Kick-off: mini digital servo for model helicopters

A radio-control brand that sells online needs a mini digital servo for the swashplates of 500-class helicopters. Most of its returns are stripped gears, leads pulled off the board, and sets that lacked an arm or fixing for the buyer's linkage. Each box must hold everything needed to fit the servo. We plan 20,000 a year, at a factory cost below 24 dollars a set.

Ratings:
- At 8.4 V: 0.88 N m at stall, 60 degrees in 0.065 s, about 24 W drawn at stall.
- At 6 V: 0.64 N m and 0.085 s.
- 0.22 N m held for as long as asked, enough for 1.5 kg on the link.
- Pulses of 1100 to 1900 µs command 45 degrees each way. A badly set transmitter can ask for 67, and a crash can push further; stalling at the end of travel must do no harm.
- Free play at the output under 1 degree.
- Links attach 8 to 13 mm from the axis.

Fit:
- The body sits in a frame opening of 35.5 x 15.5 mm. There is 22 mm free below the mounting face, and 19 mm above it for everything including the arm and its screw.
- The frame has pilot holes for 2.6 mm self-tapping screws on a 42 x 7.5 mm pattern.
- The output takes standard 25-tooth arms, 5.9 mm across. The lead ends in the usual three-way plug at 2.54 mm pitch, supply in the middle.
- The complete set weighs 35.5 g at most.

It flies in dry weather from -20 to +60 °C, under heavy vibration. The lead must stand a 20 N tug.

We are a precision shop that moulds and machines small plastic and metal parts, and we assemble by hand. Our hob cuts nothing finer than module 0.3, and we can't grind or hone a bore under 3 mm.

# The design

**What the numbers ask of the motor**

I start at the output. 60 degrees in 0.065 s is 923 degrees a second, or 154 rpm. With 0.88 N m at stall, a link 8 mm out pulls with 110 N, and one at 13 mm with 68 N. Only a small, very fast motor fits an opening 15.5 wide, so the reduction must be large.

A brushless motor would last longer, but it needs six power transistors and a way to sense its rotor. A brushed one needs a bridge of four, and the cost aim decides for it. I take it coreless, because a light cup winding reverses faster than an iron rotor. The motor is 12 across and 12 long, and gives 37,500 rpm and 6 mN m at 8.4 V.

At 224 : 1 the output turns at 37,500 / 224 = 167 rpm, against 154 needed. The torque is 0.006 x 224 = 1.34 N m before losses, so the train must pass 65%. At 6 V the motor has 26,800 rpm for a need of 26,350, and the train must pass 67%. I expect a little over 70%. The speed at 6 V is the tightest of the four ratings.

**Folding 224 : 1 into 35 mm**

Three meshes would be simpler than four. But the last mesh carries the load and wants module 0.4. With a 12-tooth pinion, the largest wheel that clears the walls has 30 teeth, for 2.5 : 1. The other two meshes would then need 9.5 : 1 each, and a 95-tooth wheel is 19 wide even at module 0.2. So there are four: 10 to 56 and 15 to 60 at module 0.2, 10 to 40 at 0.3, and 12 to 30 at 0.4.

With a pin for each gear in a row, the centres add up to 8.4 + 7.5 + 7.5 + 6.6 = 30 mm. With half a wheel at one end and half the motor at the other that makes 42, in an opening of 35.5. So I fold the train back on itself. Gears 1 and 3 share a middle pin 8.4 from the output, gear 2 runs on a rear pin 7.5 further on, and the motor stands 15 from the output.

That puts the rear pin almost over the motor pinion. A hood on the deck covers the pinion and carries the pin, and gear 2 is shaped like a hat that turns over the hood with 0.25 clear all round. The potentiometer goes under the output, beside the motor, and reads the output shaft itself.

**Teeth that don't come back in the post**

The output mesh carries 0.88 / 0.006 = 147 N. With a form factor of about 0.3, the pinion's root sees 147 / (2.7 x 0.4 x 0.3) = 450 MPa. That rules out plastic and brass, so these gears are case-hardened 16MnCr5. Whether they outlast fatigue and a crash must still be worked out.

Hobbing is out for the fine wheels. At module 0.3, which is our limit, the 60-tooth wheel would be 18 wide. A hob can't run out beside a wheel either. So each compound gear is metal injection moulded in one piece, and so is the output gear with its spline. The motor pinion sees only 6 N, and is cut from drawn brass pinion rod.

The bores move in hardening, and we can't hone them afterwards. Left as reamed, they would have to be 1.83 and 1.23 for pins of 1.8 and 1.2, and the output would have too much free play. So I ream them to 1.8 and 1.2, and once they are hardened an outside shop hones them to 1.815 and 1.215. Each is then gauged.

**Output shaft and end of travel**

Two ball bearings stand 10.5 apart: a 6 x 12 x 3 in the cover and a 4 x 9 x 2.5 in the deck. The tooth force puts 74 N on the upper one, and the link adds 1.63 times its own pull. At 8 mm that makes 74 + 1.63 x 110 = 254 N, against a static rating of 295. This is for a pull at the arm's own height; a ball 3 mm above the arm uses up the rating. If the train passes 72%, stall is 0.97 N m and these forces rise by a tenth, to about 280 N at the arm's height. With that ball they pass the rating, so the controller must cap stall at 0.88 N m.

The shaft narrows to 4 above its wheel, because the third gear's 40-tooth wheel reaches in there and passes with 0.2 to spare.

A lug under the output wheel meets two posts on the deck at 90 degrees each way, well past the 67 a transmitter can ask for. At stall it presses 3.4 mm² with 165 N, or 48 MPa, against some 100 for moist PA6-GF30 at room temperature. The controller is to cut the drive to a fifth while the output is blocked; that firmware isn't in the model yet.

**A housing that takes the heat**

The motor's resistance is 8.4 / 2.9 = 2.9 ohm. Holding 0.22 N m takes 0.22 / 224 = 1 mN m from the motor, or 0.47 A and 0.65 W. Moving against that load adds the train's friction, which at 65% makes it 0.73 A, and 0.73² x 2.9 = 1.5 W of heat. On a 60 °C day, an all-plastic housing would keep that in. An all-aluminium one would need its ears, bearing seats and sloped roof milled, which the price won't bear.

So only the middle is metal. It is an extruded 6063 case, milled at both ends, with the motor in a close round seat and heat paste between. The covers and the gear deck are moulded in PA6-GF30. The deck's seats for the lower bearing, the bush and the rear pin come from one block of mould steel, which sets those centres without machining. In bare nylon the middle pin would press with 120 / (1.8 x 1.5) = 44 MPa at every hard stroke, so a brass bush takes each end: 120 N over 3.5 x 1.45 is 24 MPa.

The bearings are pressed into the nylon by a nominal 0.04. Warming by 40 K opens the 12 mm seat by roughly 0.02, so some press remains at the nominal size. The band allows 0.04 over, which leaves none; it must stop below 0.02.

**Board, lead and the bag of fixings**

One board, 0.8 thick, lies along the bottom under both motor and potentiometer. The motor's pins are soldered straight into it, and three thin wires loop to the potentiometer. The lead's three 1.2 mm wires pass through a soft TPE sleeve. Its inner lip catches behind the case wall, and the bottom cover squeezes its neck onto the wires, so a tug should stop there and not at the solder. But on 1.35 mm of wire, 20 N needs over 1 MPa of friction, too much for soft TPE, so the wires must get a tie behind the lip.

The ears take rubber grommets against vibration. Brass eyelets line them, so the screws can't crush the rubber. The bag holds these, four screws, a spare horn screw, and a six-arm and a single-arm horn; the four-arm horn comes fitted.

**Putting it together**

Assembly builds up from the deck: bush, lower bearing and motor, then the case pressed on from below, then the pins. Gear 1 and gear 2 drop in. The output gear and gear 3 go down together, because one reaches into the other. The top cover follows with its bearing and bush.

From below come the potentiometer, the board with its wires already soldered, the sleeve and the bottom cover. Four 1.6 x 20 screws then clamp the stack. For service, take off the horn and those screws, and the top cover lifts off the gears. Changing the motor or potentiometer means unsoldering.

**Check against the brief**

- Torque and speed at both voltages: to be tested. By calculation the torques hold if the train passes 67%, but the speed at 6 V has under 2% in hand for friction. A drag of 0.07 mN m at the motor uses that up, so it needs a faster winding.
- Power at stall: met, 8.4 x 2.9 = 24 W.
- Lasting 0.22 N m: to be tested for temperature. 1.5 kg at the 14.5 mm hole needs 0.213 N m.
- Travel: met by the stops, 90 degrees each way against 67; the pulse scaling waits for the firmware. Stalling at its end without harm: to be tested. Steady stall is 48 MPa on the posts, but a running motor strikes harder, and that blow must be worked out.
- Free play: missed at wide centres, met by calculation at nominal ones only. With bores of 1.83 and 1.23 it would be 1.15 degrees: 0.45 from teeth, 0.55 from bores, 0.15 from bearings. Fuller teeth would bind at the centres a moulded deck can give. Honing the bores of gears 1, 2 and 3 to 1.815 and 1.215 halves their share: 0.45 + 0.28 + 0.15 = 0.88 degrees. An output mesh 0.04 wide adds 2 x 0.04 x tan 20° / 6 rad = 0.28 degrees, which makes 1.16, so each set must be measured and loose ones sorted out; and as honed gears float less on their pins, the meshes must be tried for binding at their closest centres.
- Link radii: met in steps, with holes at 8.4, 9.3, 10.8, 11.9 and 13.2 on the fitted horn. There is none at 8, so the brand must say if 8.4 will do. A hole at 6 would lie outside the brief, and full stall there would put 314 N on the upper bearing, over its rating, so the short arms' holes start at 8.4. The long arms keep one at 6.7, also outside the brief, where it is 288 N of the 295. But if the train passes 72% and stall isn't capped, that grows to 317 N, and the six-arm horn's holes at 7 go from 279 to 307 N, both over the rating. With a ball 3 mm above the arm, the single arm's 7.5 makes 308 N. So before release the holes at 6.7, 7 and 7.5 must be left out too; the model still has them.
- Opening: met, 35.1 x 15.1 in 35.5 x 15.5. The soft sleeve stands out 5.8 at one end, so the servo goes in tilted, lead first.
- Height: met, about 17 of 19 above the mounting face and 18 of 22 below.
- Screw pattern, spline and plug: met, 42 x 7.5, 25 teeth on 5.9, and 2.54 pitch.
- Mass: missed. I estimate 39 g for the set, against 35.5. The steel gears and metal case are what I pay for with it. I see no cheap way to shed 3.5 g and keep both, so this is a question for the brand before release: may the set weigh 39 g?
- Temperature, vibration and lead tug: to be tested, the tug once the wires have their tie.
- Complete set: met for mounting. The bag has no link balls or their screws, so I must ask the brand whether buyers have them.
- Cost: not costed; a sum against 24 dollars must come before release. The brushed motor, moulded covers and deck, and one-piece moulded gears serve it; honing three bores outside adds to it.

Two weak spots remain. Each pin seat may lie 0.055 off, while most meshes allow only 0.05 between centres, so the zones must shrink, or decks and covers be sorted. And nothing is sealed, so this is a servo for dry days.

design.py (build123d, millimetres) builds the pieces and their assembly, and ends with product, the parts list, where each made piece names the folder of its shop programs. Its other words: bodies: what moves as one, the first standing still; joins: how the copies of a body hold; joints: a tree, each at 0 in the pose drawn; stops: copies that meet at the end of a range; couples: gears, screws, belts and cables; cables: drawn only; order: each copy with the way it comes from, and how far; show: about six seconds of the product at work; stands: false if it is held, hung or bolted down; mounted: what a wall, door or bench holds; beside: lies by the product; yearly: how many are made in a year; spec: the ratings, loads, sizes and flows of such a product; drives: what moves each axis; tools: tool points with their payload; tolerances: datums, sizes and fits that matter, by piece. Part 1 of 2:

FILE: design.py
"""Mini coreless digital servo with a metal gear train, its horns and its fixings."""

import math
from collections import namedtuple

from build123d import *


# ---- Body. The covers, the case and the deck share one origin: the middle of the underside.
BODY_L, BODY_W, BODY_H = 35.1, 15.1, 29
CORNER = 0.7                              # bevel on the upright corners
CASE_Z0, CASE_Z1 = 1.6, 17.2              # the two seams
WALL, DRAFT = 1.0, 0.6                    # mouldings
FIT, LIP_FIT = 0.05, 0.1                  # a side: round motor and potentiometer, and on the bottom cover's lips
SCREW_X, SCREW_Y = 15.5, 5.5              # case screws
SCREWS = [(sx * SCREW_X, sy * SCREW_Y) for sx in (-1, 1) for sy in (-1, 1)]
SCREW_WALL = 1.6                          # from a screw's axis to the room inside
CASE_SCREW_D, CASE_SCREW_L, CASE_SCREW_HOLE, CASE_SCREW_PILOT = 1.6, 20, 1.8, 1.35
PILOT_DEPTHS = {-SCREW_X: 10.2, SCREW_X: 8.4}  # they core the cover's corners nearly to the roof
HEAD_SEAT_D, HEAD_SEAT_Z = 2.9, 0.8

# ---- Gear train, 224 : 1 in four meshes
Gear = namedtuple("Gear", "module teeth shift thinning addendum dedendum pressure_angle", defaults=(1, 1.25, 20))
# The pinions' tips are cut back to a land of a quarter module or more. Fine teeth have deep roots, which their mates' tips clear.
# Each mesh runs with its centres 0.05 off either way, the output's 0.04.
# Under load the compound gears part by the play on their pins; the teeth of wheels 2 and 3 and of pinion 3 are fuller for that.
DEEP_ROOT = 1.4                           # in modules
MOTOR_PINION, WHEEL_1 = Gear(0.2, 10, 0.4, 0, 0.9, DEEP_ROOT), Gear(0.2, 56, -0.4, 0.05)
PINION_1, WHEEL_2 = Gear(0.2, 15, 0.4, 0, 1, DEEP_ROOT), Gear(0.2, 60, -0.3, 0.05, 1, DEEP_ROOT)
PINION_2, WHEEL_3 = Gear(0.3, 10, 0.4, 0.01, 0.85, DEEP_ROOT), Gear(0.3, 40, -0.35, 0.03)
PINION_3, OUTPUT_WHEEL = Gear(0.4, 12, 0.3, 0.01, 0.95), Gear(0.4, 30, -0.3, 0.02)
SPLINE, SPLINE_D = Gear(0.22, 25, 0, 0.015, pressure_angle=30), 5.9  # 25T servo spline


def pitch_r(gear):
    return gear.module * gear.teeth / 2


def tip_r(gear):
    return pitch_r(gear) + gear.module * (gear.addendum + gear.shift)


def base_r(gear):
    return pitch_r(gear) * math.cos(math.radians(gear.pressure_angle))


def root_r(gear):
    return pitch_r(gear) - gear.module * (gear.dedendum - gear.shift)


OUT_X = -8.8
MIDDLE_X = OUT_X + pitch_r(OUTPUT_WHEEL) + pitch_r(PINION_3)
REAR_X = MIDDLE_X + pitch_r(WHEEL_3) + pitch_r(PINION_2)
MOTOR_X = MIDDLE_X + pitch_r(WHEEL_1) + pitch_r(MOTOR_PINION)
TRAVEL = 90                               # each way to the stops; 1100 to 1900 us commands 45 each way, 900 to 2100 us 67

# ---- Gear deck
DECK_Z0, DECK_Z1, DECK_R = 16, 17.5, 2
PAD_H, PAD_R, DECK_PRESS = 0.07, 4, 0.02  # five pads on its edge are pressed into the case, and fit the cover size for size
LIP_Z, DECK_LIP_T, NOSE_X, TAIL_X = 19.7, 0.9, -15.4, 10.5  # lips and stop posts rise into the cover
POST_X, POST_Y = OUT_X + 5.9, 3.8         # the stop posts' back and their inner side
HOOD_D, HOOD_Z, HOOD_ROOM_D, HOOD_ROOM_Z = 5.6, 21.5, 3.1, 19
WHEEL_ROOM_R = tip_r(WHEEL_1) + 0.18      # hood and posts leave this free, so that gear 1 drops straight in
SHUT_OFF, GATE_FLAT = 3, 0.4              # the motor end is flattened, so that the gate's scar touches nothing
MOTOR_PILOT_PLAY, BOSS_WALL = 0.02, 0.9

# ---- Gears, from the deck up
MIDDLE_PIN_D, MIDDLE_PIN_L, MIDDLE_PIN_Z = 1.8, 12, DECK_Z0  # it stands on the case's web
REAR_PIN_D, REAR_PIN_L, REAR_PIN_Z = 1.2, 8, 19.6
# No bore under 3 is ground or honed here, so an outside shop hones the gears' bores after hardening
RUN, END_PLAY, LEAD_IN, PRESS = 0.015, 0.15, 0.15, 0.015
# A brass bush carries each end of the middle pin: 120 N at stall presses the nylon round it with 24 MPa at most.
BUSH_D, BUSH_L, BUSH_FLANGE_D, BUSH_FLANGE_T, BUSH_PRESS, BUSH_PLAY = 3.5, 1.45, 4.2, 0.25, 0.04, 0.004
GEAR_1_Z, GEAR_1_L, WHEEL_1_B = DECK_Z1 + BUSH_FLANGE_T, 2.1, 0.8
GEAR_2_Z, GEAR_2_L, WHEEL_2_B, HAT_D, HAT_H, HAT_ROOM_D = 18.8, 6.1, 0.8, 7.5, 3.8, 6.1
GEAR_3_Z, GEAR_3_L, PINION_3_B = GEAR_1_Z + GEAR_1_L, 4.9, 3
DISH_3 = (4.2, 9.2, 0.9)                  # a ring cored out of a wheel: its two diameters and its depth
MOTOR_PINION_Z, MOTOR_PINION_L = 17.2, 1.5

# ---- Output: bore, outside and width of the bearings, and heights over the gear's lower end
# 684 and MR126, both the narrow open kind, 10.5 apart, with static ratings of 227 and 295 N. At stall, with the link at the outermost hole and pulling
# the worst way, they carry 120 and 175 N; the upper one reaches its rating with the link 6.5 from the axis.
LOWER_BEARING, UPPER_BEARING = (4, 9, 2.5), (6, 12, 3)
# The journals are g5 and slide in; the outer rings are pressed into nylon, which yields. So the balls keep their play.
JOURNAL_PLAY, POCKET_PRESS = 0.006, 0.04
JOURNAL_D, SEAT_D = LOWER_BEARING[0] - JOURNAL_PLAY, UPPER_BEARING[0] - JOURNAL_PLAY
RING, SHOULDER, RELIEF = 0.55, 0.9, 0.2   # an inner ring's wall; the shoulder under an outer ring; the gap that frees the inner ring
OUT_Z, OUT_PLAY = DECK_Z1 - LOWER_BEARING[2], 0.15
STEM_D, WHEEL_AT, OUT_B, OUT_DISH = 5, 4.9, 2.7, (5, 8.6, 1.6)
NECK_D, NECK_R, COLLAR_D, COLLAR_AT, SEAT_AT, SPLINE_AT, OUT_L = 4, 0.25, 6.8, 10, 10.25, 14.5, 17.5
INSERT_D, INSERT_FLATS, INSERT_L, INSERT_NOSE, INSERT_PRESS, INSERT_GRIP = 3, 2.4, 1.5, 0.35, 0.06, 0.04
CORE_D, CORE_DEPTH = 2.2, 6               # cores the stem above the insert
HORN_SCREW_D, HORN_SCREW_PITCH, HORN_SCREW_L, TAP_DEPTH, TAP_DRILL_DEPTH = 2.5, 0.45, 5, 5, 5.9
STOP_W, STOP_AT = 2.4, 2.7                # lug under the wheel; the stall torque presses 3.4 mm2 of a post with 165 N

# ---- Top cover
EAR_Z, EAR_T, EAR_W, EAR_SPAN, EAR_R = 19.4, 1.6, 14.4, 48, 0.8
MOUNT_X, MOUNT_Y, MOUNT_D, MOUNT_SLOT = 21, 3.75, 4.5, 1.7  # mini servo pattern, 42 x 7.5
BEVEL_L, BEVEL_H = 1.7, 1.1               # at the lead end of the roof
FACET_X, ROOF_X, ROOF_W, SHOULDER_Z = -7.5, 13.8, 7.4, 25.4
EDGE_R, ROOF_T = 0.5, 1.1
BOSS_STEPS = [(10.6, 0.25), (8.4, 0.5)]   # diameter and height over the roof
SHAFT_HOLE_D = 6.4
LABEL_X, LABEL_L, LABEL_W, LABEL_R, LABEL_T = 4.9, 12.2, 7.2, 1, 0.1
EAR_EDGE_R, EAR_BLEND = 0.25, 0.3
BLOCK_Z = GEAR_3_Z + GEAR_3_L + END_PLAY + BUSH_FLANGE_T   # underside of the block round the upper bearing
BLOCK_L, BLOCK_NOSE, PIN_BOSS_D, BUSH_BOSS_D, RIB_T = 7, 2.6, 3.2, 5.3, 0.8
RIB_XS, RIB_Y, RIB_NIP = (OUT_X + 4.2, 11.5), 5.5, 0.04    # ribs that the case screws draw into the deck's lips

# ---- Middle case
GROOVES, GROOVE_Z, GROOVE_W, GROOVE_PITCH, GROOVE_DEPTH = 5, 4.4, 1.2, 2.35, 0.3
SEAM_BREAK = 0.15                                          # chamfer along both seams
CASE_WALL, ROOM_R, WEB, WEB_R = 1.25, 1.5, 1, 0.5
LEDGE = 0.6                                                # the wall is this much thicker under the output, to seat deck and board
NOTCH_W, NOTCH_H = 5, 2.2
CATCH_W, CATCH_L, CATCH_Z, CATCH_R = 7.4, 3.2, 5, 0.75     # pocket for the sleeve's lip

# ---- Bottom cover
LIP_T, LIP_FROM_X = 0.8, 9

# ---- Motor, potentiometer and board
MOTOR_D, MOTOR_L, MOTOR_BOSS_D, MOTOR_BOSS_H, MOTOR_SHAFT_D = 12, 12, 4, 0.5, 1
MOTOR_Z = DECK_Z0 - MOTOR_L
CUP_D, CUP_L, CUP_T, CUP_FOOT, AIR_GAP, MOTOR_TAP_DEPTH = 10, 7.6, 0.6, 1.6, 0.2, 2.4
MOTOR_SCREW_Y, TERMINAL_Y, TERMINAL_D, TERMINAL_L, TERMINAL_HOLE = 4.25, 4, 0.7, 1.8, 1
SMALL_SCREW_D, SMALL_SCREW_L, SMALL_SCREW_HOLE, SMALL_SCREW_PILOT = 1.4, 3.5, 1.5, 1.1
POT_D, POT_FLATS, POT_H, POT_BUSH_D, POT_BUSH_H = 8, 7.4, 7, 3, 0.8
POT_LUG_X, POT_LUG_W, POT_LUG_T, POT_POCKET_H = 5.2, 3, 0.6, 2.8
POT_SHAFT_D, POT_SHAFT_FLATS = 1.4, 0.8
POT_TAG_PITCH, POT_TAG_Y, POT_TAG_L = 1.8, -2.8, 1.2
POT_FACE_Z = OUT_Z - RELIEF - WALL
POT_Z = POT_FACE_Z - POT_H
BOARD_Z, BOARD_T, BOARD_X0, BOARD_X1, BOARD_W, BOARD_CORNER = 2.9, 0.8, -13.5, 14.7, 12.2, 2.5
BOARD_TOP = BOARD_Z + BOARD_T             # its copper-free edges lie on the case's ledge here
WEB_Z = BOARD_TOP + 0.5                   # the motor seat's webs end clear of the tracks
LEAD_PADS, LEAD_HOLE = [(-12.2, y) for y in (-2, 0, 2)], 0.8               # ground, supply, signal
POT_PADS, POT_HOLE = [(OUT_X + k * POT_TAG_PITCH, 4.4) for k in (-1, 0, 1)], 0.5  # ground, wiper, 3.3 V
FOAM_Y, FOAM_W, FOAM_T = 0.3, 5, 4
FILM_D, FILM_T, FILM_NOTCH = 11.6, 0.1, 3

# ---- Sleeve, lead and plug. Sections are width and height.
LEAD_Z, WIRE_D, POT_WIRE_D = CASE_Z0 + NOTCH_H / 2, 1.2, 0.6
SLEEVE_FLANGE, SLEEVE_FLANGE_L = (6.8, 4.4), 1.2
SLEEVE_ROOT, SLEEVE_TIP, SLEEVE_L = (6.2, 3.2), (5.2, 2.5), 5.8
SLEEVE_CROWN = 0.2                        # its upper and lower faces are arched
SLEEVE_LIP_L, SLEEVE_TOE, SLEEVE_BORE = 1.2, (4.4, 0.5), (3.7, 1.25)
SLEEVE_SQUEEZE = 0.35                     # the bottom cover squeezes the neck onto the wires
PLUG_L, PLUG_W, PLUG_T, PLUG_PITCH, PLUG_COLLAR, PLUG_COLLAR_L = 14, 7.8, 2.6, 2.54, (8.4, 3), 3.8  # JR plug
CONTACT_W, CONTACT_L, CONTACT_X = 1.6, 11, 2.2
PLUG_AT = (10, 12.6, PLUG_COLLAR[1] / 2)
HANK_X, HANK_Y, HANK_R, HANK_PITCH, HANK_TURNS = 16, 22.5, 3.7, 4, 3

# ---- Horns. An arm is its reach, its width at the hub and at the tip, and its holes.
Arm = namedtuple("Arm", "reach root tip holes")
HORN_H, HORN_T, HUB_D, SOCKET_DEPTH, SOCKET_MINOR_D = 4.4, 1.6, 8.2, 2.7, 5.3
SOCKET_PLAY, SOCKET_GRIP = 0.02, 0.02     # clear of the spline's tips, and tight on each tooth's flanks: a push fit
HORN_HOLE_D, HORN_BORE_D, RECESS_D, RECESS_DEPTH = 1.3, 2.7, 4.7, 0.8
CROWN_D0, CROWN_D1, CROWN_DEPTH, CROWN_RIBS, CROWN_RIB_W = 5.6, 7.2, 0.4, 8, 0.35
HUB_BLEND, EJECTOR_D, EJECTOR_DEPTH = 0.3, 2.2, 0.05
SHORT_ARM = Arm(15.4, 8, 4.2, (8.4, 10.8, 13.2))
LONG_ARM = Arm(17, 8, 4.2, (6.7, 9.3, 11.9, 14.5))
STAR_ARM = Arm(14.5, 8.8, 4.2, (7, 9.7, 12.4))
SINGLE_ARM = Arm(18.5, HUB_D, 4.8, (7.5, 10.4, 13.3, 16.2))
ARM_FILLET, HORN_TURN = 2, -3             # the arms stand this far off the spline's first tooth
HORN_Z = OUT_Z + OUT_L - SOCKET_DEPTH

# ---- Fixings. They and the spare horns are sized to fit the servo, and lie clear of it and of each other
GROMMET_D, GROMMET_H, GROMMET_WAIST_D, GROMMET_BORE = 6.6, 3.8, 4.2, 3  # on the eyelet the waist swells to 4.4, in the ear's 4.5
EYELET_D, EYELET_BORE, EYELET_FLANGE_D, EYELET_FLANGE_T, EYELET_L = 3.3, 2.7, 5, 0.4, 3.4
MOUNT_SCREW_D, MOUNT_SCREW_L, MOUNT_SCREW_PITCH, MOUNT_SCREW_CORE = 2.6, 12, 0.9, 1.9
UP, DOWN = (Align.CENTER, Align.CENTER, Align.MIN), (Align.CENTER, Align.CENTER, Align.MAX)


# ---------------------------------------------------------------- shared sketches

def level(z):
    return Plane.XY.offset(z)


def polar(r, angle):
    return r * math.cos(angle), r * math.sin(angle)


def half_tooth(gear, r):
    """Half the angle that an involute tooth spans at radius r; radial inside the base circle."""
    alpha = math.radians(gear.pressure_angle)
    here = math.acos(base_r(gear) / max(r, base_r(gear)))
    thickness = gear.module * (math.pi / 2 + 2 * gear.shift * math.tan(alpha)) - gear.thinning
    return thickness / (2 * pitch_r(gear)) + math.tan(alpha) - alpha - math.tan(here) + here


def root_round(gear):
    """The radius at which the flanks run into a full round that touches the root circle."""
    base, radius = base_r(gear), 0
    for _ in range(30):
        centre = root_r(gear) + radius
        radius = (radius + min(base, centre) * (math.pi / gear.teeth - half_tooth(gear, centre))) / 2
    roll = math.sqrt(max(centre ** 2 - base ** 2, 0)) - radius
    return math.hypot(base, roll) if roll > 0 else math.sqrt(centre ** 2 - radius ** 2)


def teeth(gear, z=0, tip=None, root=None, play=0):
    """A toothed outline at height z, with its first tooth on +x. The roots are full rounds, unless a flat root's radius is given."""
    tip, foot, root = tip or tip_r(gear), root or root_round(gear), root or root_r(gear)
    start = base_r(gear) if base_r(gear) - foot > 0.05 else foot
    radii = (start, 0.55 * start + 0.45 * tip, tip)
    step, edges = 2 * math.pi / gear.teeth, []
    for k in range(gear.teeth):
        def at(r, side, tooth=k):
            return *polar(r, tooth * step + side * (half_tooth(gear, r) + play / r)), z
        if start > foot:
            edges += [Edge.make_line(at(foot, side), at(start, side)) for side in (-1, 1)]
        edges += [Edge.make_three_point_arc(*(at(r, side) for r in radii)) for side in (-1, 1)]
        edges.append(Edge.make_three_point_arc(at(tip, -1), at(tip, 0), at(tip, 1)))
        edges.append(Edge.make_three_point_arc(at(foot, 1), at(root, 0, k + 0.5), at(foot, -1, k + 1)))
    return Face(Wire.combine(edges)[0])


def octagon(length, width, corner):
    """The corners of a rectangle with bevelled corners, anticlockwise."""
    x, y = length / 2, width / 2
    quarter = [(x, y - corner), (x - corner, y)]
    half = quarter + [(-a, b) for a, b in reversed(quarter)]
    return half + [(-a, -b) for a, b in half]


def outline_points(inset=0):
    return octagon(BODY_L - 2 * inset, BODY_W - 2 * inset, CORNER - inset * (2 - math.sqrt(2)))


def room_points(wall, screw_wall=SCREW_WALL):
    """The room inside the walls; its corners are cut off round the case screws."""
    length, width = BODY_L - 2 * wall, BODY_W - 2 * wall
    return octagon(length, width, (length + width) / 2 - SCREW_X - SCREW_Y + screw_wall * math.sqrt(2))


def plate(points, z, radius=0):
    with BuildSketch(level(z)) as sketch:
        Polygon(*points, align=None)
        if radius:
            fillet(sketch.vertices(), radius)
    return sketch.sketch


def disc(x, y, z, d):
    with BuildSketch(level(z)) as sketch:
        with Locations((x, y)):
            Circle(d / 2)
    return sketch.sketch


def post(x, foot, top, d, draft):
    """A drafted round post on the centre line, d across at its free end, which may hang below its foot."""
    root = d / 2 + abs(top - foot) * math.tan(math.radians(draft))
    return Solid.make_cone(root, d / 2, abs(top - foot), Plane((x, 0, foot), z_dir=(0, 0, top - foot)))


def turned(profile):
    """A half section (radius, height) to revolve about z."""
    with BuildSketch(Plane.XZ) as sketch:
        Polygon(*profile, align=None)
    return sketch.sketch


def lead_in(x, z, d, way, depth=0.3, step=0.1):
    """The cone that opens the mouth at z of a hole d across, which runs up (way 1) or down (way -1)."""
    return Solid.make_cone(d / 2 + step, d / 2, depth, Plane((x, 0, z), z_dir=(0, 0, way)))


def edges_at(part, z):
    return part.edges().filter_by(lambda e: abs(e.bounding_box().min.Z - z) + abs(e.bounding_box().max.Z - z) < 1e-3)


def rim(part, z, d, x=0, y=0):
    """The round edge of diameter d about (x, y) at height z."""
    return part.edges().filter_by(GeomType.CIRCLE).filter_by(
        lambda e: abs(2 * e.radius - d) < 0.02 and (e.arc_center - Vector(x, y, z)).length < 1e-3)


# ---------------------------------------------------------------- housing

def roof_planes():
    """The slanted faces of the roof, with their normals outward: bevel, tail slope and two facets."""
    lean = math.tan(math.radians(DRAFT))
    end, side = (size / 2 - (BODY_H - EAR_Z) * lean for size in (BODY_L, BODY_W))
    planes = [Plane((-end, 0, BODY_H - BEVEL_H), z_dir=(-BEVEL_H, 0, BEVEL_L)),
              Plane((ROOF_X, 0, BODY_H), z_dir=(BODY_H - SHOULDER_Z, 0, end - ROOF_X))]
    for s in (-1, 1):
        apex = Vector(FACET_X, s * side, BODY_H)
        ridge, shoulder = Vector(ROOF_X, s * ROOF_W / 2, BODY_H), Vector(end, s * side, SHOULDER_Z)
        planes.append(Plane(apex, z_dir=(ridge - apex).cross(shoulder - apex) * s))
    return planes


def cover_skin():
    """The top cover's outside above the ears' underside: a faceted core, grown by the edge radius."""
    foot = EAR_Z - 2 * EDGE_R
    with BuildPart() as skin:
        inset = EDGE_R - (EAR_Z - foot) * math.tan(math.radians(DRAFT))
        extrude(plate(outline_points(inset), foot), BODY_H - EDGE_R - foot, taper=DRAFT)
        for plane in roof_planes():
            split(bisect_by=plane.offset(-EDGE_R), keep=Keep.BOTTOM)
        offset(amount=EDGE_R, kind=Kind.ARC)
        split(bisect_by=level(EAR_Z), keep=Keep.TOP)
    return skin.part


def cover_room():
    """The gear room, before bosses and ribs; its draft closes by 0.02 onto the deck's pads."""
    with BuildPart() as room:
        extrude(plate(room_points(WALL), CASE_Z1), BODY_H - ROOF_T - CASE_Z1, taper=DRAFT)
        for plane in roof_planes():
            split(bisect_by=plane.offset(-ROOF_T), keep=Keep.BOTTOM)
    return room.part


def make_top_cover():
    pocket_d, pocket_top = UPPER_BEARING[1] - POCKET_PRESS, OUT_Z + SEAT_AT + UPPER_BEARING[2] + OUT_PLAY
    rear_boss = GEAR_2_Z + GEAR_2_L + END_PLAY
    ceiling = BODY_H - ROOF_T
    wall_x, wall_y = BODY_L / 2 - WALL + 0.1, BODY_W / 2 - WALL + 0.1
    skin = cover_skin()
    with BuildPart() as ears:
        with BuildSketch(level(EAR_Z)):
            RectangleRounded(EAR_SPAN, EAR_W, EAR_R)
            with GridLocations(2 * MOUNT_X, 2 * MOUNT_Y, 2, 2):
                Circle(MOUNT_D / 2, mode=Mode.SUBTRACT)
            with GridLocations(EAR_SPAN, 2 * MOUNT_Y, 2, 2):
                Rectangle(MOUNT_D, MOUNT_SLOT, mode=Mode.SUBTRACT)
        extrude(amount=EAR_T)
        fillet(edges_at(ears, EAR_Z + EAR_T), EAR_EDGE_R)
        # Blends between the ears and the end walls
        root, top = BODY_L / 2 - (EAR_T + EAR_BLEND) * math.tan(math.radians(DRAFT)) + EAR_BLEND, EAR_Z + EAR_T
        with BuildSketch(Plane.XZ):
            with Locations((0, top + EAR_BLEND / 2)):
                Rectangle(2 * root, EAR_BLEND)
            with Locations((-root, top + EAR_BLEND), (root, top + EAR_BLEND)):
                Circle(EAR_BLEND, mode=Mode.SUBTRACT)
        extrude(amount=BODY_W / 2 - CORNER - 0.1, both=True)
    with BuildPart() as room:
        add(cover_room())
        # Block round the upper bearing, pin bosses and the ribs that brace them
        nose = [(RIB_XS[0] - RIB_T / 4, -wall_y), (OUT_X + BLOCK_L, -BLOCK_NOSE)]
        block = [(-BODY_L / 2, -wall_y), *nose, *((x, -y) for x, y in reversed(nose)), (-BODY_L / 2, wall_y)]
        with BuildSketch(level(BLOCK_Z)):
            Polygon(*block, align=None)
            with Locations((MIDDLE_X, 0)):
                Circle(BUSH_BOSS_D / 2)
        extrude(amount=BODY_H - BLOCK_Z, mode=Mode.SUBTRACT)
        add(post(REAR_X, ceiling, rear_boss, PIN_BOSS_D, 1), mode=Mode.SUBTRACT)
        with Locations(((MIDDLE_X + REAR_X) / 2, 0, BLOCK_Z + 0.5)):
            Box(REAR_X - MIDDLE_X, RIB_T, ceiling - BLOCK_Z, align=UP, mode=Mode.SUBTRACT)
        with Locations((MIDDLE_X, 0, BLOCK_Z + 0.5), (REAR_X, 0, BLOCK_Z + 0.5)):
            Box(RIB_T, BODY_W, ceiling - BLOCK_Z, align=UP, mode=Mode.SUBTRACT)
        # Five ribs hold the deck down
        with BuildSketch(level(LIP_Z - RIB_NIP)):
            with Locations(*((x, side * (RIB_Y + wall_y) / 2) for x in RIB_XS for side in (-1, 1))):
                Rectangle(RIB_T, wall_y - RIB_Y)
            with Locations((NOSE_X - 0.1, 0)):
                Rectangle(wall_x + NOSE_X, RIB_T, align=(Align.MAX, Align.CENTER))
        extrude(amount=BODY_H - LIP_Z, taper=-DRAFT, mode=Mode.SUBTRACT)
    with BuildPart() as cover:
        add(skin)
        extrude(cover.faces().sort_by(Axis.Z)[0], EAR_Z - CASE_Z1)
        add(ears.part)
        for d, h in BOSS_STEPS:
            extrude(disc(OUT_X, 0, BODY_H - EDGE_R, d), EDGE_R + h)
            chamfer(rim(cover, BODY_H + h, d, OUT_X), 0.15)
        with BuildSketch(level(BODY_H - LABEL_T)):
            with Locations((LABEL_X, 0)):
                RectangleRounded(LABEL_L + 0.2, LABEL_W + 0.2, LABEL_R + 0.1)
        extrude(amount=1, mode=Mode.SUBTRACT)
        add(room.part, mode=Mode.SUBTRACT)
        # Bearing pocket, whose shoulder touches the outer ring only
        extrude(disc(OUT_X, 0, BLOCK_Z, pocket_d), pocket_top - BLOCK_Z, mode=Mode.SUBTRACT)
        add(lead_in(OUT_X, BLOCK_Z, pocket_d, 1, 0.6), mode=Mode.SUBTRACT)
        extrude(disc(OUT_X, 0, pocket_top, pocket_d - 2 * SHOULDER), RELIEF / 2, mode=Mode.SUBTRACT)
        extrude(disc(OUT_X, 0, pocket_top, SHAFT_HOLE_D), 2, mode=Mode.SUBTRACT)
        # Seat of the bush, push-fit seats of both pins, and screw pilots
        extrude(disc(MIDDLE_X, 0, BLOCK_Z, BUSH_D - BUSH_PRESS), BUSH_L + 0.1, mode=Mode.SUBTRACT)
        add(lead_in(MIDDLE_X, BLOCK_Z, BUSH_D - BUSH_PRESS, 1, LEAD_IN), mode=Mode.SUBTRACT)
        for x, z, d, top in ((MIDDLE_X, BLOCK_Z + BUSH_L + 0.1, MIDDLE_PIN_D, MIDDLE_PIN_Z + MIDDLE_PIN_L),
                             (REAR_X, rear_boss, REAR_PIN_D, REAR_PIN_Z + REAR_PIN_L)):
            extrude(disc(x, 0, z, d), top + END_PLAY - z, mode=Mode.SUBTRACT)
            chamfer(rim(cover, z, d, x), 0.3)
        for x, y in SCREWS:
            with Locations((x, y, CASE_Z1)):
                end = CASE_SCREW_PILOT / 2 - PILOT_DEPTHS[x] * math.tan(math.radians(DRAFT))
                Cone(CASE_SCREW_PILOT / 2, end, PILOT_DEPTHS[x], align=UP, mode=Mode.SUBTRACT)
                Cone(CASE_SCREW_HOLE / 2, CASE_SCREW_PILOT / 2 - 0.1, 0.4, align=UP, mode=Mode.SUBTRACT)
    return cover.part


def ledge_points(inset=0):
    """The room inside the ledge that seats the deck and the board."""
    return room_points(CASE_WALL + LEDGE + inset, SCREW_WALL + LEDGE + inset)


def recess_points(inset=0):
    """The recess that the deck is pressed into."""
    return room_points(WALL + DECK_PRESS + inset, SCREW_WALL + DECK_PRESS + inset)


def case_voids():
    """The two voids of the extrusion, before and behind the motor seat"""
    faces, seat_r = [], MOTOR_D / 2 + WEB
    for points, side in ((ledge_points(), Align.MIN), (room_points(CASE_WALL), Align.MAX)):
        with BuildSketch() as void:
            Polygon(*points, align=None)
            fillet(void.vertices(), ROOM_R)
            with Locations((MOTOR_X, 0)):
                Circle(seat_r, mode=Mode.SUBTRACT)
                Rectangle(BODY_L, BODY_W, align=(side, Align.CENTER), mode=Mode.SUBTRACT)
            fillet(void.vertices().filter_by(lambda v: abs(math.hypot(v.X - MOTOR_X, v.Y) - seat_r) < 1e-3 and abs(v.Y) > 1), WEB_R)
        faces += void.faces()
    return Sketch(faces)


def make_middle_case():
    with BuildPart() as case:
        extrude(plate(outline_points(), CASE_Z0), CASE_Z1 - CASE_Z0)
        chamfer(edges_at(case, CASE_Z0) + edges_at(case, CASE_Z1), SEAM_BREAK)
        extrude(case_voids(), CASE_Z1, dir=(0, 0, 1), mode=Mode.SUBTRACT)
        # Cooling grooves
        for k in range(GROOVES):
            with BuildSketch(level(GROOVE_Z + k * GROOVE_PITCH)):
                Rectangle(BODY_L + 1, BODY_W + 1)
                Polygon(*outline_points(GROOVE_DEPTH), align=None, mode=Mode.SUBTRACT)
            extrude(amount=GROOVE_W, mode=Mode.SUBTRACT)
        # Deck recess, board room with its ledge, motor seat and screw passages
        extrude(plate(recess_points(), DECK_Z0, DECK_R), CASE_Z1 - DECK_Z0, mode=Mode.SUBTRACT)
        extrude(plate(room_points(CASE_WALL), CASE_Z0, ROOM_R), BOARD_TOP - CASE_Z0, mode=Mode.SUBTRACT)
        extrude(plate(ledge_points(), CASE_Z0, ROOM_R), WEB_Z - CASE_Z0, mode=Mode.SUBTRACT)
        extrude(disc(MOTOR_X, 0, CASE_Z0, MOTOR_D + 2 * FIT), CASE_Z1, mode=Mode.SUBTRACT)
        with Locations(*SCREWS):
            Cylinder(CASE_SCREW_HOLE / 2, CASE_Z1, align=UP, mode=Mode.SUBTRACT)
        # Notch for the sleeve's neck, and pocket for its lip
        with Locations((-BODY_L / 2, 0, CASE_Z0)):
            Box(2 * (CASE_WALL + CATCH_R), NOTCH_W, NOTCH_H, align=UP, mode=Mode.SUBTRACT)
        with BuildSketch(level(CASE_Z0)):
            with Locations((CASE_WALL + CATCH_L / 2 - BODY_L / 2, 0)):
                RectangleRounded(CATCH_L, CATCH_W, CATCH_R)
        extrude(amount=CATCH_Z - CASE_Z0, mode=Mode.SUBTRACT)
    return case.part


def make_bottom_cover():
    """Alike at both ends, so that it fits either way round."""
    with BuildPart() as cover:
        extrude(plate(outline_points(), 0), CASE_Z0)
        chamfer(edges_at(cover, 0), 0.15)
        extrude(plate(room_points(CASE_WALL + LIP_FIT, SCREW_WALL + LIP_FIT), WALL, ROOM_R), CASE_Z0, mode=Mode.SUBTRACT)
        # A lip at each corner enters the case and ends just under the board
        with BuildSketch(level(WALL)) as lip:
            Polygon(*room_points(CASE_WALL + LIP_FIT, SCREW_WALL + LIP_FIT), align=None)
            fillet(lip.vertices(), ROOM_R)
            Polygon(*room_points(CASE_WALL + LIP_FIT + LIP_T, SCREW_WALL + LIP_FIT + LIP_T), align=None, mode=Mode.SUBTRACT)
            Rectangle(2 * LIP_FROM_X, BODY_W, mode=Mode.SUBTRACT)
            Rectangle(BODY_L, CATCH_W, mode=Mode.SUBTRACT)
        extrude(amount=BOARD_Z - LIP_FIT - WALL)
        with Locations(*SCREWS):
            Cylinder(CASE_SCREW_HOLE / 2, CASE_Z0, align=UP, mode=Mode.SUBTRACT)
            Cylinder(HEAD_SEAT_D / 2, HEAD_SEAT_Z, align=UP, mode=Mode.SUBTRACT)
    return cover.part


def pot_outline(z, play=0):
    """The potentiometer's round body with its two flats."""
    with BuildSketch(level(z)) as sketch:
        Circle(POT_D / 2 + play)
        Rectangle(POT_FLATS + 2 * play, POT_D + 1, mode=Mode.INTERSECT)
    return sketch.sketch


def pinion_room():
    """The room for the motor pinion under the hood."""
    return post(MOTOR_X, DECK_Z0, HOOD_ROOM_Z, HOOD_ROOM_D, SHUT_OFF)


def deck_outline(z):
    """Its pads stand at the lead end, at the stop posts and on the two corners of the motor end."""
    points = room_points(WALL + PAD_H, SCREW_WALL + PAD_H)
    (end, y0), (x1, side) = points[:2]
    sunk = PAD_R - PAD_H
    with BuildSketch(level(z)) as outline:
        Polygon(*points, align=None)
        fillet(outline.vertices(), DECK_R)
        with Locations((sunk - end, 0), *(at for s in (-1, 1) for at in (
                ((OUT_X + POST_X) / 2, s * (side - sunk)), ((end + x1) / 2 - sunk / math.sqrt(2), s * ((y0 + side) / 2 - sunk / math.sqrt(2)))))):
            Circle(PAD_R)
    return outline.sketch


def make_gear_deck():
    """Carries motor, potentiometer, gear pins, lower bearing and stop posts, and sets the cover on the case"""
    pocket_d, pot_pocket_z = LOWER_BEARING[1] - POCKET_PRESS, POT_FACE_Z - POT_POCKET_H
    with BuildPart() as hood:
        add(post(REAR_X, DECK_Z1, HOOD_Z, HOOD_D, 1))
        chamfer(rim(hood, HOOD_Z, HOOD_D, REAR_X), 0.5)
        add(post(MIDDLE_X, HOOD_Z, DECK_Z1, 2 * WHEEL_ROOM_R, 1), mode=Mode.SUBTRACT)
    with BuildPart() as deck:
        extrude(deck_outline(DECK_Z0), LIP_Z - DECK_Z0)
        chamfer(edges_at(deck, DECK_Z0), LEAD_IN)
        chamfer(edges_at(deck, LIP_Z), 2 * LEAD_IN)
        split(bisect_by=Plane.YZ.offset(BODY_L / 2 - WALL - PAD_H - GATE_FLAT), keep=Keep.BOTTOM)
        # The gear room leaves a lip at the lead end, two at the motor end, and the two stop posts
        with BuildSketch(level(DECK_Z1)):
            with Locations((POST_X, 0)):
                Rectangle(TAIL_X - POST_X, BODY_W, align=(Align.MIN, Align.CENTER))
            with Locations((NOSE_X, 0)):
                Rectangle(OUT_X + STOP_W / 2 - NOSE_X, BODY_W, align=(Align.MIN, Align.CENTER))
                Rectangle(BODY_L, 2 * POST_Y, align=(Align.MIN, Align.CENTER))
            Polygon(*((max(x, 0), y) for x, y in room_points(WALL + DECK_LIP_T, SCREW_WALL + DECK_LIP_T) if x > 0 or abs(y) > POST_Y), align=None)
            with Locations((OUT_X, 0)):
                Circle(pocket_d / 2 + 0.1)
            with Locations((MIDDLE_X, 0)):
                Circle(WHEEL_ROOM_R)
        extrude(amount=LIP_Z - DECK_Z1, mode=Mode.SUBTRACT)
        # The hood holds the rear pin over the motor pinion; the motor's pilot is a closed ring under it
        add(hood.part)
        add(pinion_room(), mode=Mode.SUBTRACT)
        extrude(disc(MOTOR_X, 0, DECK_Z0, MOTOR_BOSS_D + MOTOR_PILOT_PLAY), MOTOR_BOSS_H + 0.2, mode=Mode.SUBTRACT)
        add(lead_in(MOTOR_X, DECK_Z0, MOTOR_BOSS_D + MOTOR_PILOT_PLAY, 1, LEAD_IN, LEAD_IN), mode=Mode.SUBTRACT)
        with Locations(*((MOTOR_X, s * MOTOR_SCREW_Y, DECK_Z0) for s in (-1, 1))):
            Cylinder(SMALL_SCREW_HOLE / 2, DECK_Z1 - DECK_Z0, align=UP, mode=Mode.SUBTRACT)
        for x, bottom, top, d in ((MIDDLE_X, DECK_Z0, DECK_Z1, BUSH_D - BUSH_PRESS), (REAR_X, REAR_PIN_Z, HOOD_Z, REAR_PIN_D)):
            extrude(disc(x, 0, bottom, d), top - bottom, mode=Mode.SUBTRACT)
            add(lead_in(x, top, d, -1, LEAD_IN), mode=Mode.SUBTRACT)
        # Boss round the lower bearing, with the potentiometer's keyed pocket and screw bosses under it
        with BuildSketch(level(pot_pocket_z)):
            with Locations((OUT_X, 0)):
                Circle(POT_D / 2 + BOSS_WALL)
                SlotCenterToCenter(2 * POT_LUG_X, POT_LUG_W)
        extrude(amount=DECK_Z0 - pot_pocket_z)
        add(post(OUT_X, DECK_Z0, POT_FACE_Z, LOWER_BEARING[1] + 2 * BOSS_WALL, DRAFT))
        extrude(Pos(OUT_X, 0) * pot_outline(pot_pocket_z, FIT), POT_POCKET_H, mode=Mode.SUBTRACT)
        extrude(disc(OUT_X, 0, POT_FACE_Z, POT_BUSH_D + FIT), WALL, mode=Mode.SUBTRACT)
        with Locations(*((OUT_X + s * POT_LUG_X, 0, pot_pocket_z) for s in (-1, 1))):
            Cylinder(SMALL_SCREW_PILOT / 2, SMALL_SCREW_L - 0.1, align=UP, mode=Mode.SUBTRACT)
        # Bearing pocket, whose shoulder touches the outer ring only
        extrude(disc(OUT_X, 0, OUT_Z, pocket_d), LOWER_BEARING[2], mode=Mode.SUBTRACT)
        extrude(disc(OUT_X, 0, OUT_Z, pocket_d - 2 * SHOULDER), -RELIEF, mode=Mode.SUBTRACT)
        add(lead_in(OUT_X, DECK_Z1, pocket_d, -1), mode=Mode.SUBTRACT)
    return deck.part


def bush_profile():
    """Half section, with z = 0 at the flange's underside."""
    bore, body, flange = (MIDDLE_PIN_D + BUSH_PLAY) / 2, BUSH_D / 2, BUSH_FLANGE_D / 2
    return [(bore + LEAD_IN, BUSH_FLANGE_T), (flange, BUSH_FLANGE_T), (flange, 0), (body, 0), (body, LEAD_IN - BUSH_L),
            (body - LEAD_IN, -BUSH_L), (bore, -BUSH_L), (bore, BUSH_FLANGE_T - LEAD_IN)]


def make_pin_bush():
    """Its flange stands on z = 0, and is the thrust face of the gear next to it"""
    with BuildPart() as bush:
        revolve(turned(bush_profile()), Axis.Z)
    return bush.part


def make_label():
    """Self-adhesive, and left blank."""
    with BuildPart() as label:
        with BuildSketch():
            RectangleRounded(LABEL_L, LABEL_W, LABEL_R)
        extrude(amount=LABEL_T)
    return label.part


def arched(x, width, height):
    """A section of the sleeve, with upright sides and arched faces."""
    y, z = width / 2, height / 2 - SLEEVE_CROWN
    with BuildSketch(Plane.YZ.offset(x)) as section:
        with BuildLine():
            for s in (-1, 1):
                ThreePointArc((s * y, s * z), (0, s * height / 2), (-s * y, s * z))
                Line((-s * y, s * z), (-s * y, -s * z))
        make_face()
        fillet(section.vertices(), 0.2)
    return section.sketch


def make_lead_sleeve():
    """Lies along x, with its origin on the case's end face."""
    lip_x = CASE_WALL + LIP_FIT
    with BuildPart() as sleeve:
        loft([arched(-SLEEVE_FLANGE_L, *SLEEVE_ROOT), arched(-SLEEVE_L, *SLEEVE_TIP)])
        extrude(arched(0, *SLEEVE_FLANGE), SLEEVE_FLANGE_L, dir=(-1, 0, 0))
        fillet(sleeve.faces().filter_by(Plane.YZ).sort_by(Axis.X)[1].outer_wire().edges(), 0.15)
        # Neck in the notch; the lip catches 1.1 above it and at each side, its toe behind the bottom cover's rim
        with BuildSketch(Plane.YZ):
            Rectangle(NOTCH_W, NOTCH_H + SLEEVE_SQUEEZE)
        extrude(amount=lip_x)
        with BuildSketch(level(-NOTCH_H / 2)) as lip:
            with Locations((lip_x + SLEEVE_LIP_L / 2, 0)):
                Rectangle(SLEEVE_LIP_L, CATCH_W - 2 * LIP_FIT)
            fillet(lip.vertices().group_by(Axis.X)[0], CATCH_R - LIP_FIT)
        extrude(amount=CATCH_Z - LIP_FIT - CASE_Z0)
        with Locations((lip_x + SLEEVE_LIP_L / 2, 0, -NOTCH_H / 2)):
            Box(SLEEVE_LIP_L, *SLEEVE_TOE, align=DOWN)
        with BuildSketch(Plane.YZ):
            SlotOverall(*SLEEVE_BORE)
        extrude(amount=SLEEVE_L, both=True, mode=Mode.SUBTRACT)
    return sleeve.part


# ---------------------------------------------------------------- gears

def make_motor_pinion():
    """Cut from drawn pinion rod."""
    with BuildPart() as pinion:
        extrude(teeth(MOTOR_PINION), MOTOR_PINION_L)
        Cylinder((MOTOR_SHAFT_D - PRESS) / 2, MOTOR_PINION_L, align=UP, mode=Mode.SUBTRACT)
    return pinion.part


# The hob cuts nothing under module 0.3, and can't run out beside a wheel or lug: the gears are moulded in steel

def pin_bore(d, z0, z1):
    """A running bore, reamed and then honed, with a lead-in at each end."""
    r = (d + RUN) / 2
    return turned([(0, z0), (r + LEAD_IN, z0), (r, z0 + LEAD_IN), (r, z1 - LEAD_IN), (r + LEAD_IN, z1), (0, z1)])


def tooth_lead_in(r, z, size):
    """The ring that chamfers the upper ends, at z, of teeth whose tips have the radius r."""
    return turned([(r - size, z), (r + 0.1, z - size - 0.1), (r + 0.1, z)])


def dish(inner_d, outer_d, depth, z, way):
    """A drafted ring that is cored into a wheel's face at z, upward (way 1) or downward (way -1)."""
    return turned([(inner_d / 2, z), (outer_d / 2, z), (outer_d / 2 - 0.3, z + way * depth), (inner_d / 2 + 0.3, z + way * depth)])


def make_first_gear():
    with BuildPart() as gear:
        extrude(teeth(WHEEL_1), WHEEL_1_B)
        extrude(teeth(PINION_1, WHEEL_1_B), GEAR_1_L - WHEEL_1_B)
        revolve(tooth_lead_in(tip_r(PINION_1), GEAR_1_L, LEAD_IN), Axis.Z, mode=Mode.SUBTRACT)
        revolve(pin_bore(MIDDLE_PIN_D, 0, GEAR_1_L), Axis.Z, mode=Mode.SUBTRACT)
    return gear.part


def make_second_gear():
    """Shaped like a hat, to cover the deck's hood, on whose top it runs."""
    room = HOOD_Z - GEAR_2_Z
    with BuildPart() as gear:
        extrude(teeth(WHEEL_2), WHEEL_2_B)
        add(post(0, WHEEL_2_B, HAT_H, HAT_D, 1))
        fillet(rim(gear, HAT_H, HAT_D), 0.6)
        extrude(teeth(PINION_2, HAT_H), GEAR_2_L - HAT_H)
        revolve(tooth_lead_in(tip_r(PINION_2), GEAR_2_L, LEAD_IN), Axis.Z, mode=Mode.SUBTRACT)
        add(post(0, 0, room, HAT_ROOM_D, 1), mode=Mode.SUBTRACT)
        fillet(rim(gear, room, HAT_ROOM_D), 0.2)
        revolve(pin_bore(REAR_PIN_D, room, GEAR_2_L), Axis.Z, mode=Mode.SUBTRACT)
    return gear.part


def make_third_gear():
    """Its pinion faces down, and stands on the first gear's."""
    with BuildPart() as gear:
        extrude(teeth(PINION_3), PINION_3_B)
        extrude(teeth(WHEEL_3, PINION_3_B), GEAR_3_L - PINION_3_B)
        revolve(dish(*DISH_3, GEAR_3_L, -1), Axis.Z, mode=Mode.SUBTRACT)
        revolve(pin_bore(MIDDLE_PIN_D, 0, GEAR_3_L), Axis.Z, mode=Mode.SUBTRACT)
    return gear.part


def flatted(z, d, flats):
    """A round with two flats."""
    with BuildSketch(level(z)) as sketch:
        Circle(d / 2)
        Rectangle(d + 1, flats, mode=Mode.INTERSECT)
    return sketch.sketch


def make_output_gear():
    """Journal, stem, wheel with its stop lug, neck, collar, bearing seat and spline, in one piece."""
    wheel_top, journal_l = WHEEL_AT + OUT_B, LOWER_BEARING[2]
    with BuildPart() as gear:
        extrude(teeth(OUTPUT_WHEEL, WHEEL_AT), OUT_B)
        revolve(dish(*OUT_DISH, WHEEL_AT, 1), Axis.Z, mode=Mode.SUBTRACT)
        # The stop lug hangs under the wheel, and bridges its dish
        with BuildSketch(level(STOP_AT)):
            Circle(tip_r(OUTPUT_WHEEL) - 0.02)
            Rectangle(BODY_W, STOP_W, align=(Align.MAX, Align.CENTER), mode=Mode.INTERSECT)
        extrude(amount=WHEEL_AT - STOP_AT)
        with Locations((0, 0, WHEEL_AT)):
            Box(OUT_DISH[1] / 2, STOP_W, OUT_B, align=(Align.MAX, Align.CENTER, Align.MIN))
        revolve(turned([(0, 0), (JOURNAL_D / 2 - LEAD_IN, 0), (JOURNAL_D / 2, 0.3), (JOURNAL_D / 2, journal_l), (STEM_D / 2, journal_l),
                        (STEM_D / 2, WHEEL_AT), (0, WHEEL_AT)]), Axis.Z)
        revolve(turned([(0, wheel_top), (NECK_D / 2, wheel_top), (NECK_D / 2, COLLAR_AT), (COLLAR_D / 2, COLLAR_AT), (COLLAR_D / 2, SEAT_AT),
                        (SEAT_D / 2, SEAT_AT), (SEAT_D / 2, SPLINE_AT - 0.3), (SPLINE_D / 2, SPLINE_AT), (0, SPLINE_AT)]), Axis.Z)
        fillet(rim(gear, wheel_top, NECK_D) + rim(gear, COLLAR_AT, NECK_D), NECK_R)
        extrude(teeth(SPLINE, SPLINE_AT, tip=SPLINE_D / 2), OUT_L - SPLINE_AT)
        revolve(tooth_lead_in(SPLINE_D / 2, OUT_L, 0.3), Axis.Z, mode=Mode.SUBTRACT)
        # Keyed seat of the drive insert, core, and thread for the horn screw
        extrude(flatted(0, INSERT_D, INSERT_FLATS), INSERT_L, mode=Mode.SUBTRACT)
        add(post(0, INSERT_L, CORE_DEPTH, CORE_D - 0.1, DRAFT), mode=Mode.SUBTRACT)
        with Locations((0, 0, OUT_L)):
            Cylinder(HORN_SCREW_D / 2, TAP_DEPTH, align=DOWN, mode=Mode.SUBTRACT)
            Cylinder((HORN_SCREW_D - HORN_SCREW_PITCH) / 2, TAP_DRILL_DEPTH, align=DOWN, mode=Mode.SUBTRACT)
    return gear.part


def make_drive_insert():
    """Keyed in the gear by its flats; its slot grips the flats of the potentiometer's shaft, so the feedback has no play."""
    with BuildPart() as insert:
        extrude(flatted(0, INSERT_D + INSERT_PRESS, INSERT_FLATS + INSERT_PRESS), INSERT_L - INSERT_NOSE)
        extrude(insert.faces().sort_by(Axis.Z)[-1], INSERT_NOSE, taper=25)
        extrude(flatted(0, POT_SHAFT_D + FIT, POT_SHAFT_FLATS - INSERT_GRIP), INSERT_L, mode=Mode.SUBTRACT)
        chamfer(insert.faces().sort_by(Axis.Z)[0].inner_wires()[0].edges(), 0.2)
    return insert.part

# ---------------------------------------------------------------- horns and fixings

def horn(arms, turn=0, root_radius=0, ejectors=()):
    """Arms evenly spaced on a hub with a 25T spline socket; the hub's mouth is at z = 0."""
    with BuildPart() as part:
        with BuildSketch(level(HORN_H - HORN_T)) as star:
            Circle(HUB_D / 2)
            for k, arm in enumerate(arms):
                centre = arm.reach - arm.tip / 2
                lean = math.acos((arm.root - arm.tip) / 2 / centre)
                (x0, y0), (x1, y1) = polar(arm.root / 2, lean), polar(arm.tip / 2, lean)
                with Locations(Rot(0, 0, turn + k * 360 / len(arms))):
                    Polygon((x0, -y0), (centre + x1, -y1), (centre + x1, y1), (x0, y0), align=None)
                    with Locations((centre, 0)):
                        Circle(arm.tip / 2)
            if root_radius:
                fillet(star.vertices().sort_by_distance((0, 0, 0))[:len(arms)], root_radius)
        extrude(amount=HORN_T)
        chamfer(edges_at(part, HORN_H), 0.15)
        Cylinder(HUB_D / 2, HORN_H - HORN_T, align=UP)
        chamfer(rim(part, 0, HUB_D), 0.3)
        if root_radius:
            fillet(rim(part, HORN_H - HORN_T, HUB_D), HUB_BLEND)
        for r, angle in ejectors:
            extrude(disc(*polar(r, math.radians(angle)), HORN_H - HORN_T, EJECTOR_D), EJECTOR_DEPTH, mode=Mode.SUBTRACT)
        extrude(teeth(SPLINE, tip=SPLINE_D / 2 + SOCKET_PLAY, root=SOCKET_MINOR_D / 2, play=-SOCKET_GRIP / 2), SOCKET_DEPTH, mode=Mode.SUBTRACT)
        Cone(SPLINE_D / 2 + 0.1, SOCKET_MINOR_D / 2 - 0.1, 0.4, align=UP, mode=Mode.SUBTRACT)
        Cylinder(HORN_BORE_D / 2, HORN_H, align=UP, mode=Mode.SUBTRACT)
        with BuildSketch(level(HORN_H)):
            for k, arm in enumerate(arms):
                with Locations(*(polar(r, math.radians(turn + k * 360 / len(arms))) for r in arm.holes)):
                    Circle(HORN_HOLE_D / 2)
        extrude(amount=-HORN_T, mode=Mode.SUBTRACT)
        # Screw recess inside a ribbed crown
        extrude(disc(0, 0, HORN_H, RECESS_D), -RECESS_DEPTH, mode=Mode.SUBTRACT)
        with BuildSketch(level(HORN_H)):
            Circle(CROWN_D1 / 2)
            Circle(CROWN_D0 / 2, mode=Mode.SUBTRACT)
            with PolarLocations(CROWN_D0 / 2, CROWN_RIBS, turn):
                Rectangle(CROWN_D1 - CROWN_D0 + 1, CROWN_RIB_W, mode=Mode.SUBTRACT)
        extrude(amount=-CROWN_DEPTH, mode=Mode.SUBTRACT)
    return part.part


def make_four_arm_horn():
    return horn([SHORT_ARM, LONG_ARM] * 2, HORN_TURN, ARM_FILLET)


def make_six_arm_horn():
    return horn([STAR_ARM] * 6, 0, 0.5, [(HUB_D / 2 + 1.5, angle) for angle in (20, 140, 260)])


def make_single_arm_horn():
    return horn([SINGLE_ARM], ejectors=[(HUB_D / 2 + 1.4, 0)])


def make_grommet():
    """Its waist fits an ear's hole."""
    with BuildPart() as grommet:
        Cylinder(GROMMET_D / 2, GROMMET_H, align=UP)
        with BuildSketch(level((GROMMET_H - EAR_T) / 2)):
            Circle(GROMMET_D)
            Circle(GROMMET_WAIST_D / 2, mode=Mode.SUBTRACT)
        extrude(amount=EAR_T, mode=Mode.SUBTRACT)
        fillet(rim(grommet, 0, GROMMET_D) + rim(grommet, GROMMET_H, GROMMET_D), 0.4)
        Cylinder(GROMMET_BORE / 2, GROMMET_H, align=UP, mode=Mode.SUBTRACT)
    return grommet.part


def make_eyelet():
    """Lines a grommet, so that the mounting screw can't crush it; its flange stands on z = 0."""
    with BuildPart() as eyelet:
        Cylinder(EYELET_FLANGE_D / 2, EYELET_FLANGE_T, align=UP)
        Cylinder(EYELET_D / 2, EYELET_L, align=DOWN)
        chamfer(rim(eyelet, -EYELET_L, EYELET_D), LEAD_IN)
        Hole(EYELET_BORE / 2)
    return eyelet.part


# ---------------------------------------------------------------- electrics

def board_points():
    return [(x + (BOARD_X0 + BOARD_X1) / 2, y) for x, y in octagon(BOARD_X1 - BOARD_X0, BOARD_W, BOARD_CORNER)]


MOTOR_PADS = [(MOTOR_X, s * TERMINAL_Y) for s in (-1, 1)]


def make_control_board():
    """Fitted with its parts facing the bottom cover."""
    with BuildPart() as board:
        extrude(plate(board_points(), 0), BOARD_T)
        for pads, d in ((LEAD_PADS, LEAD_HOLE), (POT_PADS, POT_HOLE), (MOTOR_PADS, TERMINAL_HOLE)):
            with Locations(*((x, -y) for x, y in pads)):
                Hole(d / 2)
    return board.part


def make_foam_pad():
    """Drawn at its free height; the potentiometer squeezes it by 0.9, which damps the board and keeps the wires' loop off the tags. It seals nothing."""
    with BuildPart() as pad:
        with BuildSketch():
            RectangleRounded(FOAM_W, FOAM_W, 0.5)
        extrude(amount=FOAM_T)
    return pad.part


def film_outline():
    with BuildSketch() as sketch:
        Circle(FILM_D / 2)
        with Locations((0, -TERMINAL_Y - FILM_NOTCH / 2), (0, TERMINAL_Y + FILM_NOTCH / 2)):
            SlotCenterToCenter(FILM_NOTCH, FILM_NOTCH, rotation=90, mode=Mode.SUBTRACT)
    return sketch.sketch


def make_insulating_film():
    with BuildPart() as film:
        extrude(film_outline(), FILM_T)
    return film.part


# ---------------------------------------------------------------- bought parts

def make_motor():
    """Can, inner magnet and brush cap; its front face is at z = 0"""
    with BuildPart() as motor:
        Cylinder(MOTOR_D / 2, MOTOR_L, align=DOWN)
        chamfer(motor.edges().filter_by(GeomType.CIRCLE), 0.3)
        Cylinder(MOTOR_BOSS_D / 2, MOTOR_BOSS_H, align=UP)
        revolve(rotor_section(AIR_GAP), Axis.Z, mode=Mode.SUBTRACT)
        with Locations((0, -MOTOR_SCREW_Y), (0, MOTOR_SCREW_Y)):
            Cylinder(SMALL_SCREW_D / 2, MOTOR_TAP_DEPTH, align=DOWN, mode=Mode.SUBTRACT)
        with Locations((0, -TERMINAL_Y, -MOTOR_L), (0, TERMINAL_Y, -MOTOR_L)):
            Cylinder(TERMINAL_D / 2, TERMINAL_L, align=DOWN)
    return motor.part


def rotor_section(gap=0):
    """Shaft, commutator flange and self-supporting cup winding."""
    shaft, tip = MOTOR_SHAFT_D / 2 + gap / 10, MOTOR_PINION_Z + MOTOR_PINION_L - DECK_Z0
    foot, outer, inner = CUP_FOOT - MOTOR_L, CUP_D / 2 + gap, CUP_D / 2 - CUP_T - gap
    return turned([(0, foot - gap), (outer, foot - gap), (outer, foot + CUP_L + gap), (inner, foot + CUP_L + gap),
                   (inner, foot + CUP_T + gap), (shaft, foot + CUP_T + gap), (shaft, tip), (0, tip)])


def make_motor_rotor():
    with BuildPart() as rotor:
        revolve(rotor_section(), Axis.Z)
    return rotor.part


def make_potentiometer():
    """Its front face is at z = 0"""
    with BuildPart() as pot:
        extrude(pot_outline(0), -POT_H)
        Cylinder(POT_BUSH_D / 2, POT_BUSH_H, align=UP)
        with BuildSketch(level(-POT_POCKET_H)):
            SlotCenterToCenter(2 * POT_LUG_X, POT_LUG_W)
            with Locations((-POT_LUG_X, 0), (POT_LUG_X, 0)):
                Circle(SMALL_SCREW_HOLE / 2, mode=Mode.SUBTRACT)
        extrude(amount=-POT_LUG_T)
        with Locations(*((k * POT_TAG_PITCH, POT_TAG_Y, -POT_H) for k in (-1, 0, 1))):
            Box(0.9, 0.3, POT_TAG_L, align=DOWN)
        extrude(disc(0, 0, POT_BUSH_H, POT_SHAFT_D + 0.04), -POT_H, mode=Mode.SUBTRACT)
    return pot.part


def make_potentiometer_shaft():
    flats_z = OUT_Z - RELIEF - POT_FACE_Z
    with BuildPart() as shaft:
        extrude(disc(0, 0, flats_z, POT_SHAFT_D), POT_BUSH_H - POT_H - flats_z)
        extrude(flatted(flats_z, POT_SHAFT_D, POT_SHAFT_FLATS), INSERT_L)
        chamfer(edges_at(shaft, flats_z + INSERT_L), 0.1)
    return shaft.part


def bearing_ring(bore, outside, width):
    """Balls and cage are drawn as part of the outer ring"""
    with BuildPart() as ring:
        Cylinder(outside / 2, width, align=UP)
        Cylinder(bore / 2, width, align=UP, mode=Mode.SUBTRACT)
        chamfer(ring.edges().filter_by(GeomType.CIRCLE), 0.08)
    return ring.part


def make_upper_bearing_inner():
    return bearing_ring(UPPER_BEARING[0], UPPER_BEARING[0] + 2 * RING, UPPER_BEARING[2])


def make_upper_bearing_outer():
    return bearing_ring(UPPER_BEARING[0] + 2 * RING + 0.06, *UPPER_BEARING[1:])


def make_lower_bearing_inner():
    return bearing_ring(LOWER_BEARING[0], LOWER_BEARING[0] + 2 * RING, LOWER_BEARING[2])


def make_lower_bearing_outer():
    return bearing_ring(LOWER_BEARING[0] + 2 * RING + 0.06, *LOWER_BEARING[1:])


def dowel(d, length):
    with BuildPart() as pin:
        Cylinder(d / 2, length, align=UP)
        chamfer(pin.edges().filter_by(GeomType.CIRCLE), 0.12)
    return pin.part


def make_middle_pin():
    return dowel(MIDDLE_PIN_D, MIDDLE_PIN_L)


def make_rear_pin():
    return dowel(REAR_PIN_D, REAR_PIN_L)


def screw(d, length, head_d, head_h, point=0.15, socket=0):
    """A round head with a cross recess, or a hexagon socket, on a shank toward -z. Its thread is plain"""
    with BuildPart() as part:
        with BuildSketch(Plane.XZ):
            with BuildLine():
                side, crown = (head_d / 2, 0.35 * head_h), (0.25 * head_d, head_h)
                Polyline(crown, (0, head_h), (0, -length), (0.36 * d, -length), (d / 2, point - length), (d / 2, 0), (head_d / 2, 0), side)
                RadiusArc(side, crown, -0.45 * head_d)
            make_face()
        revolve(axis=Axis.Z)
        if socket:
            with BuildSketch(level(head_h)):
                RegularPolygon(socket / 2, 6, major_radius=False)
            extrude(amount=-0.75 * head_h, mode=Mode.SUBTRACT)
        else:
            with Locations((0, 0, head_h)):
                Cone(0.12 * head_d, 0.23 * head_d, 0.7 * head_h, align=DOWN, mode=Mode.SUBTRACT)
            for plane in (Plane.XZ, Plane.YZ):
                with BuildSketch(plane):
                    Polygon((-0.33 * head_d, head_h), (-0.16 * head_d, 0.3 * head_h), (0.16 * head_d, 0.3 * head_h), (0.33 * head_d, head_h), align=None)
                extrude(amount=0.085 * head_d, both=True, mode=Mode.SUBTRACT)
    return part.part


def make_case_screw():
    return screw(CASE_SCREW_D, CASE_SCREW_L, 2.6, 0.7)


def make_motor_screw():
    return screw(SMALL_SCREW_D, SMALL_SCREW_L, 2.5, 0.8)


def make_potentiometer_screw():
    return screw(SMALL_SCREW_D, SMALL_SCREW_L, 2.5, 0.8)


def make_horn_screw():
    return screw(HORN_SCREW_D, HORN_SCREW_L, 4.5, 1.7, 0.3)


def make_spare_horn_screw():
    return screw(HORN_SCREW_D, 6, 5.7, 1.5, 0.3)
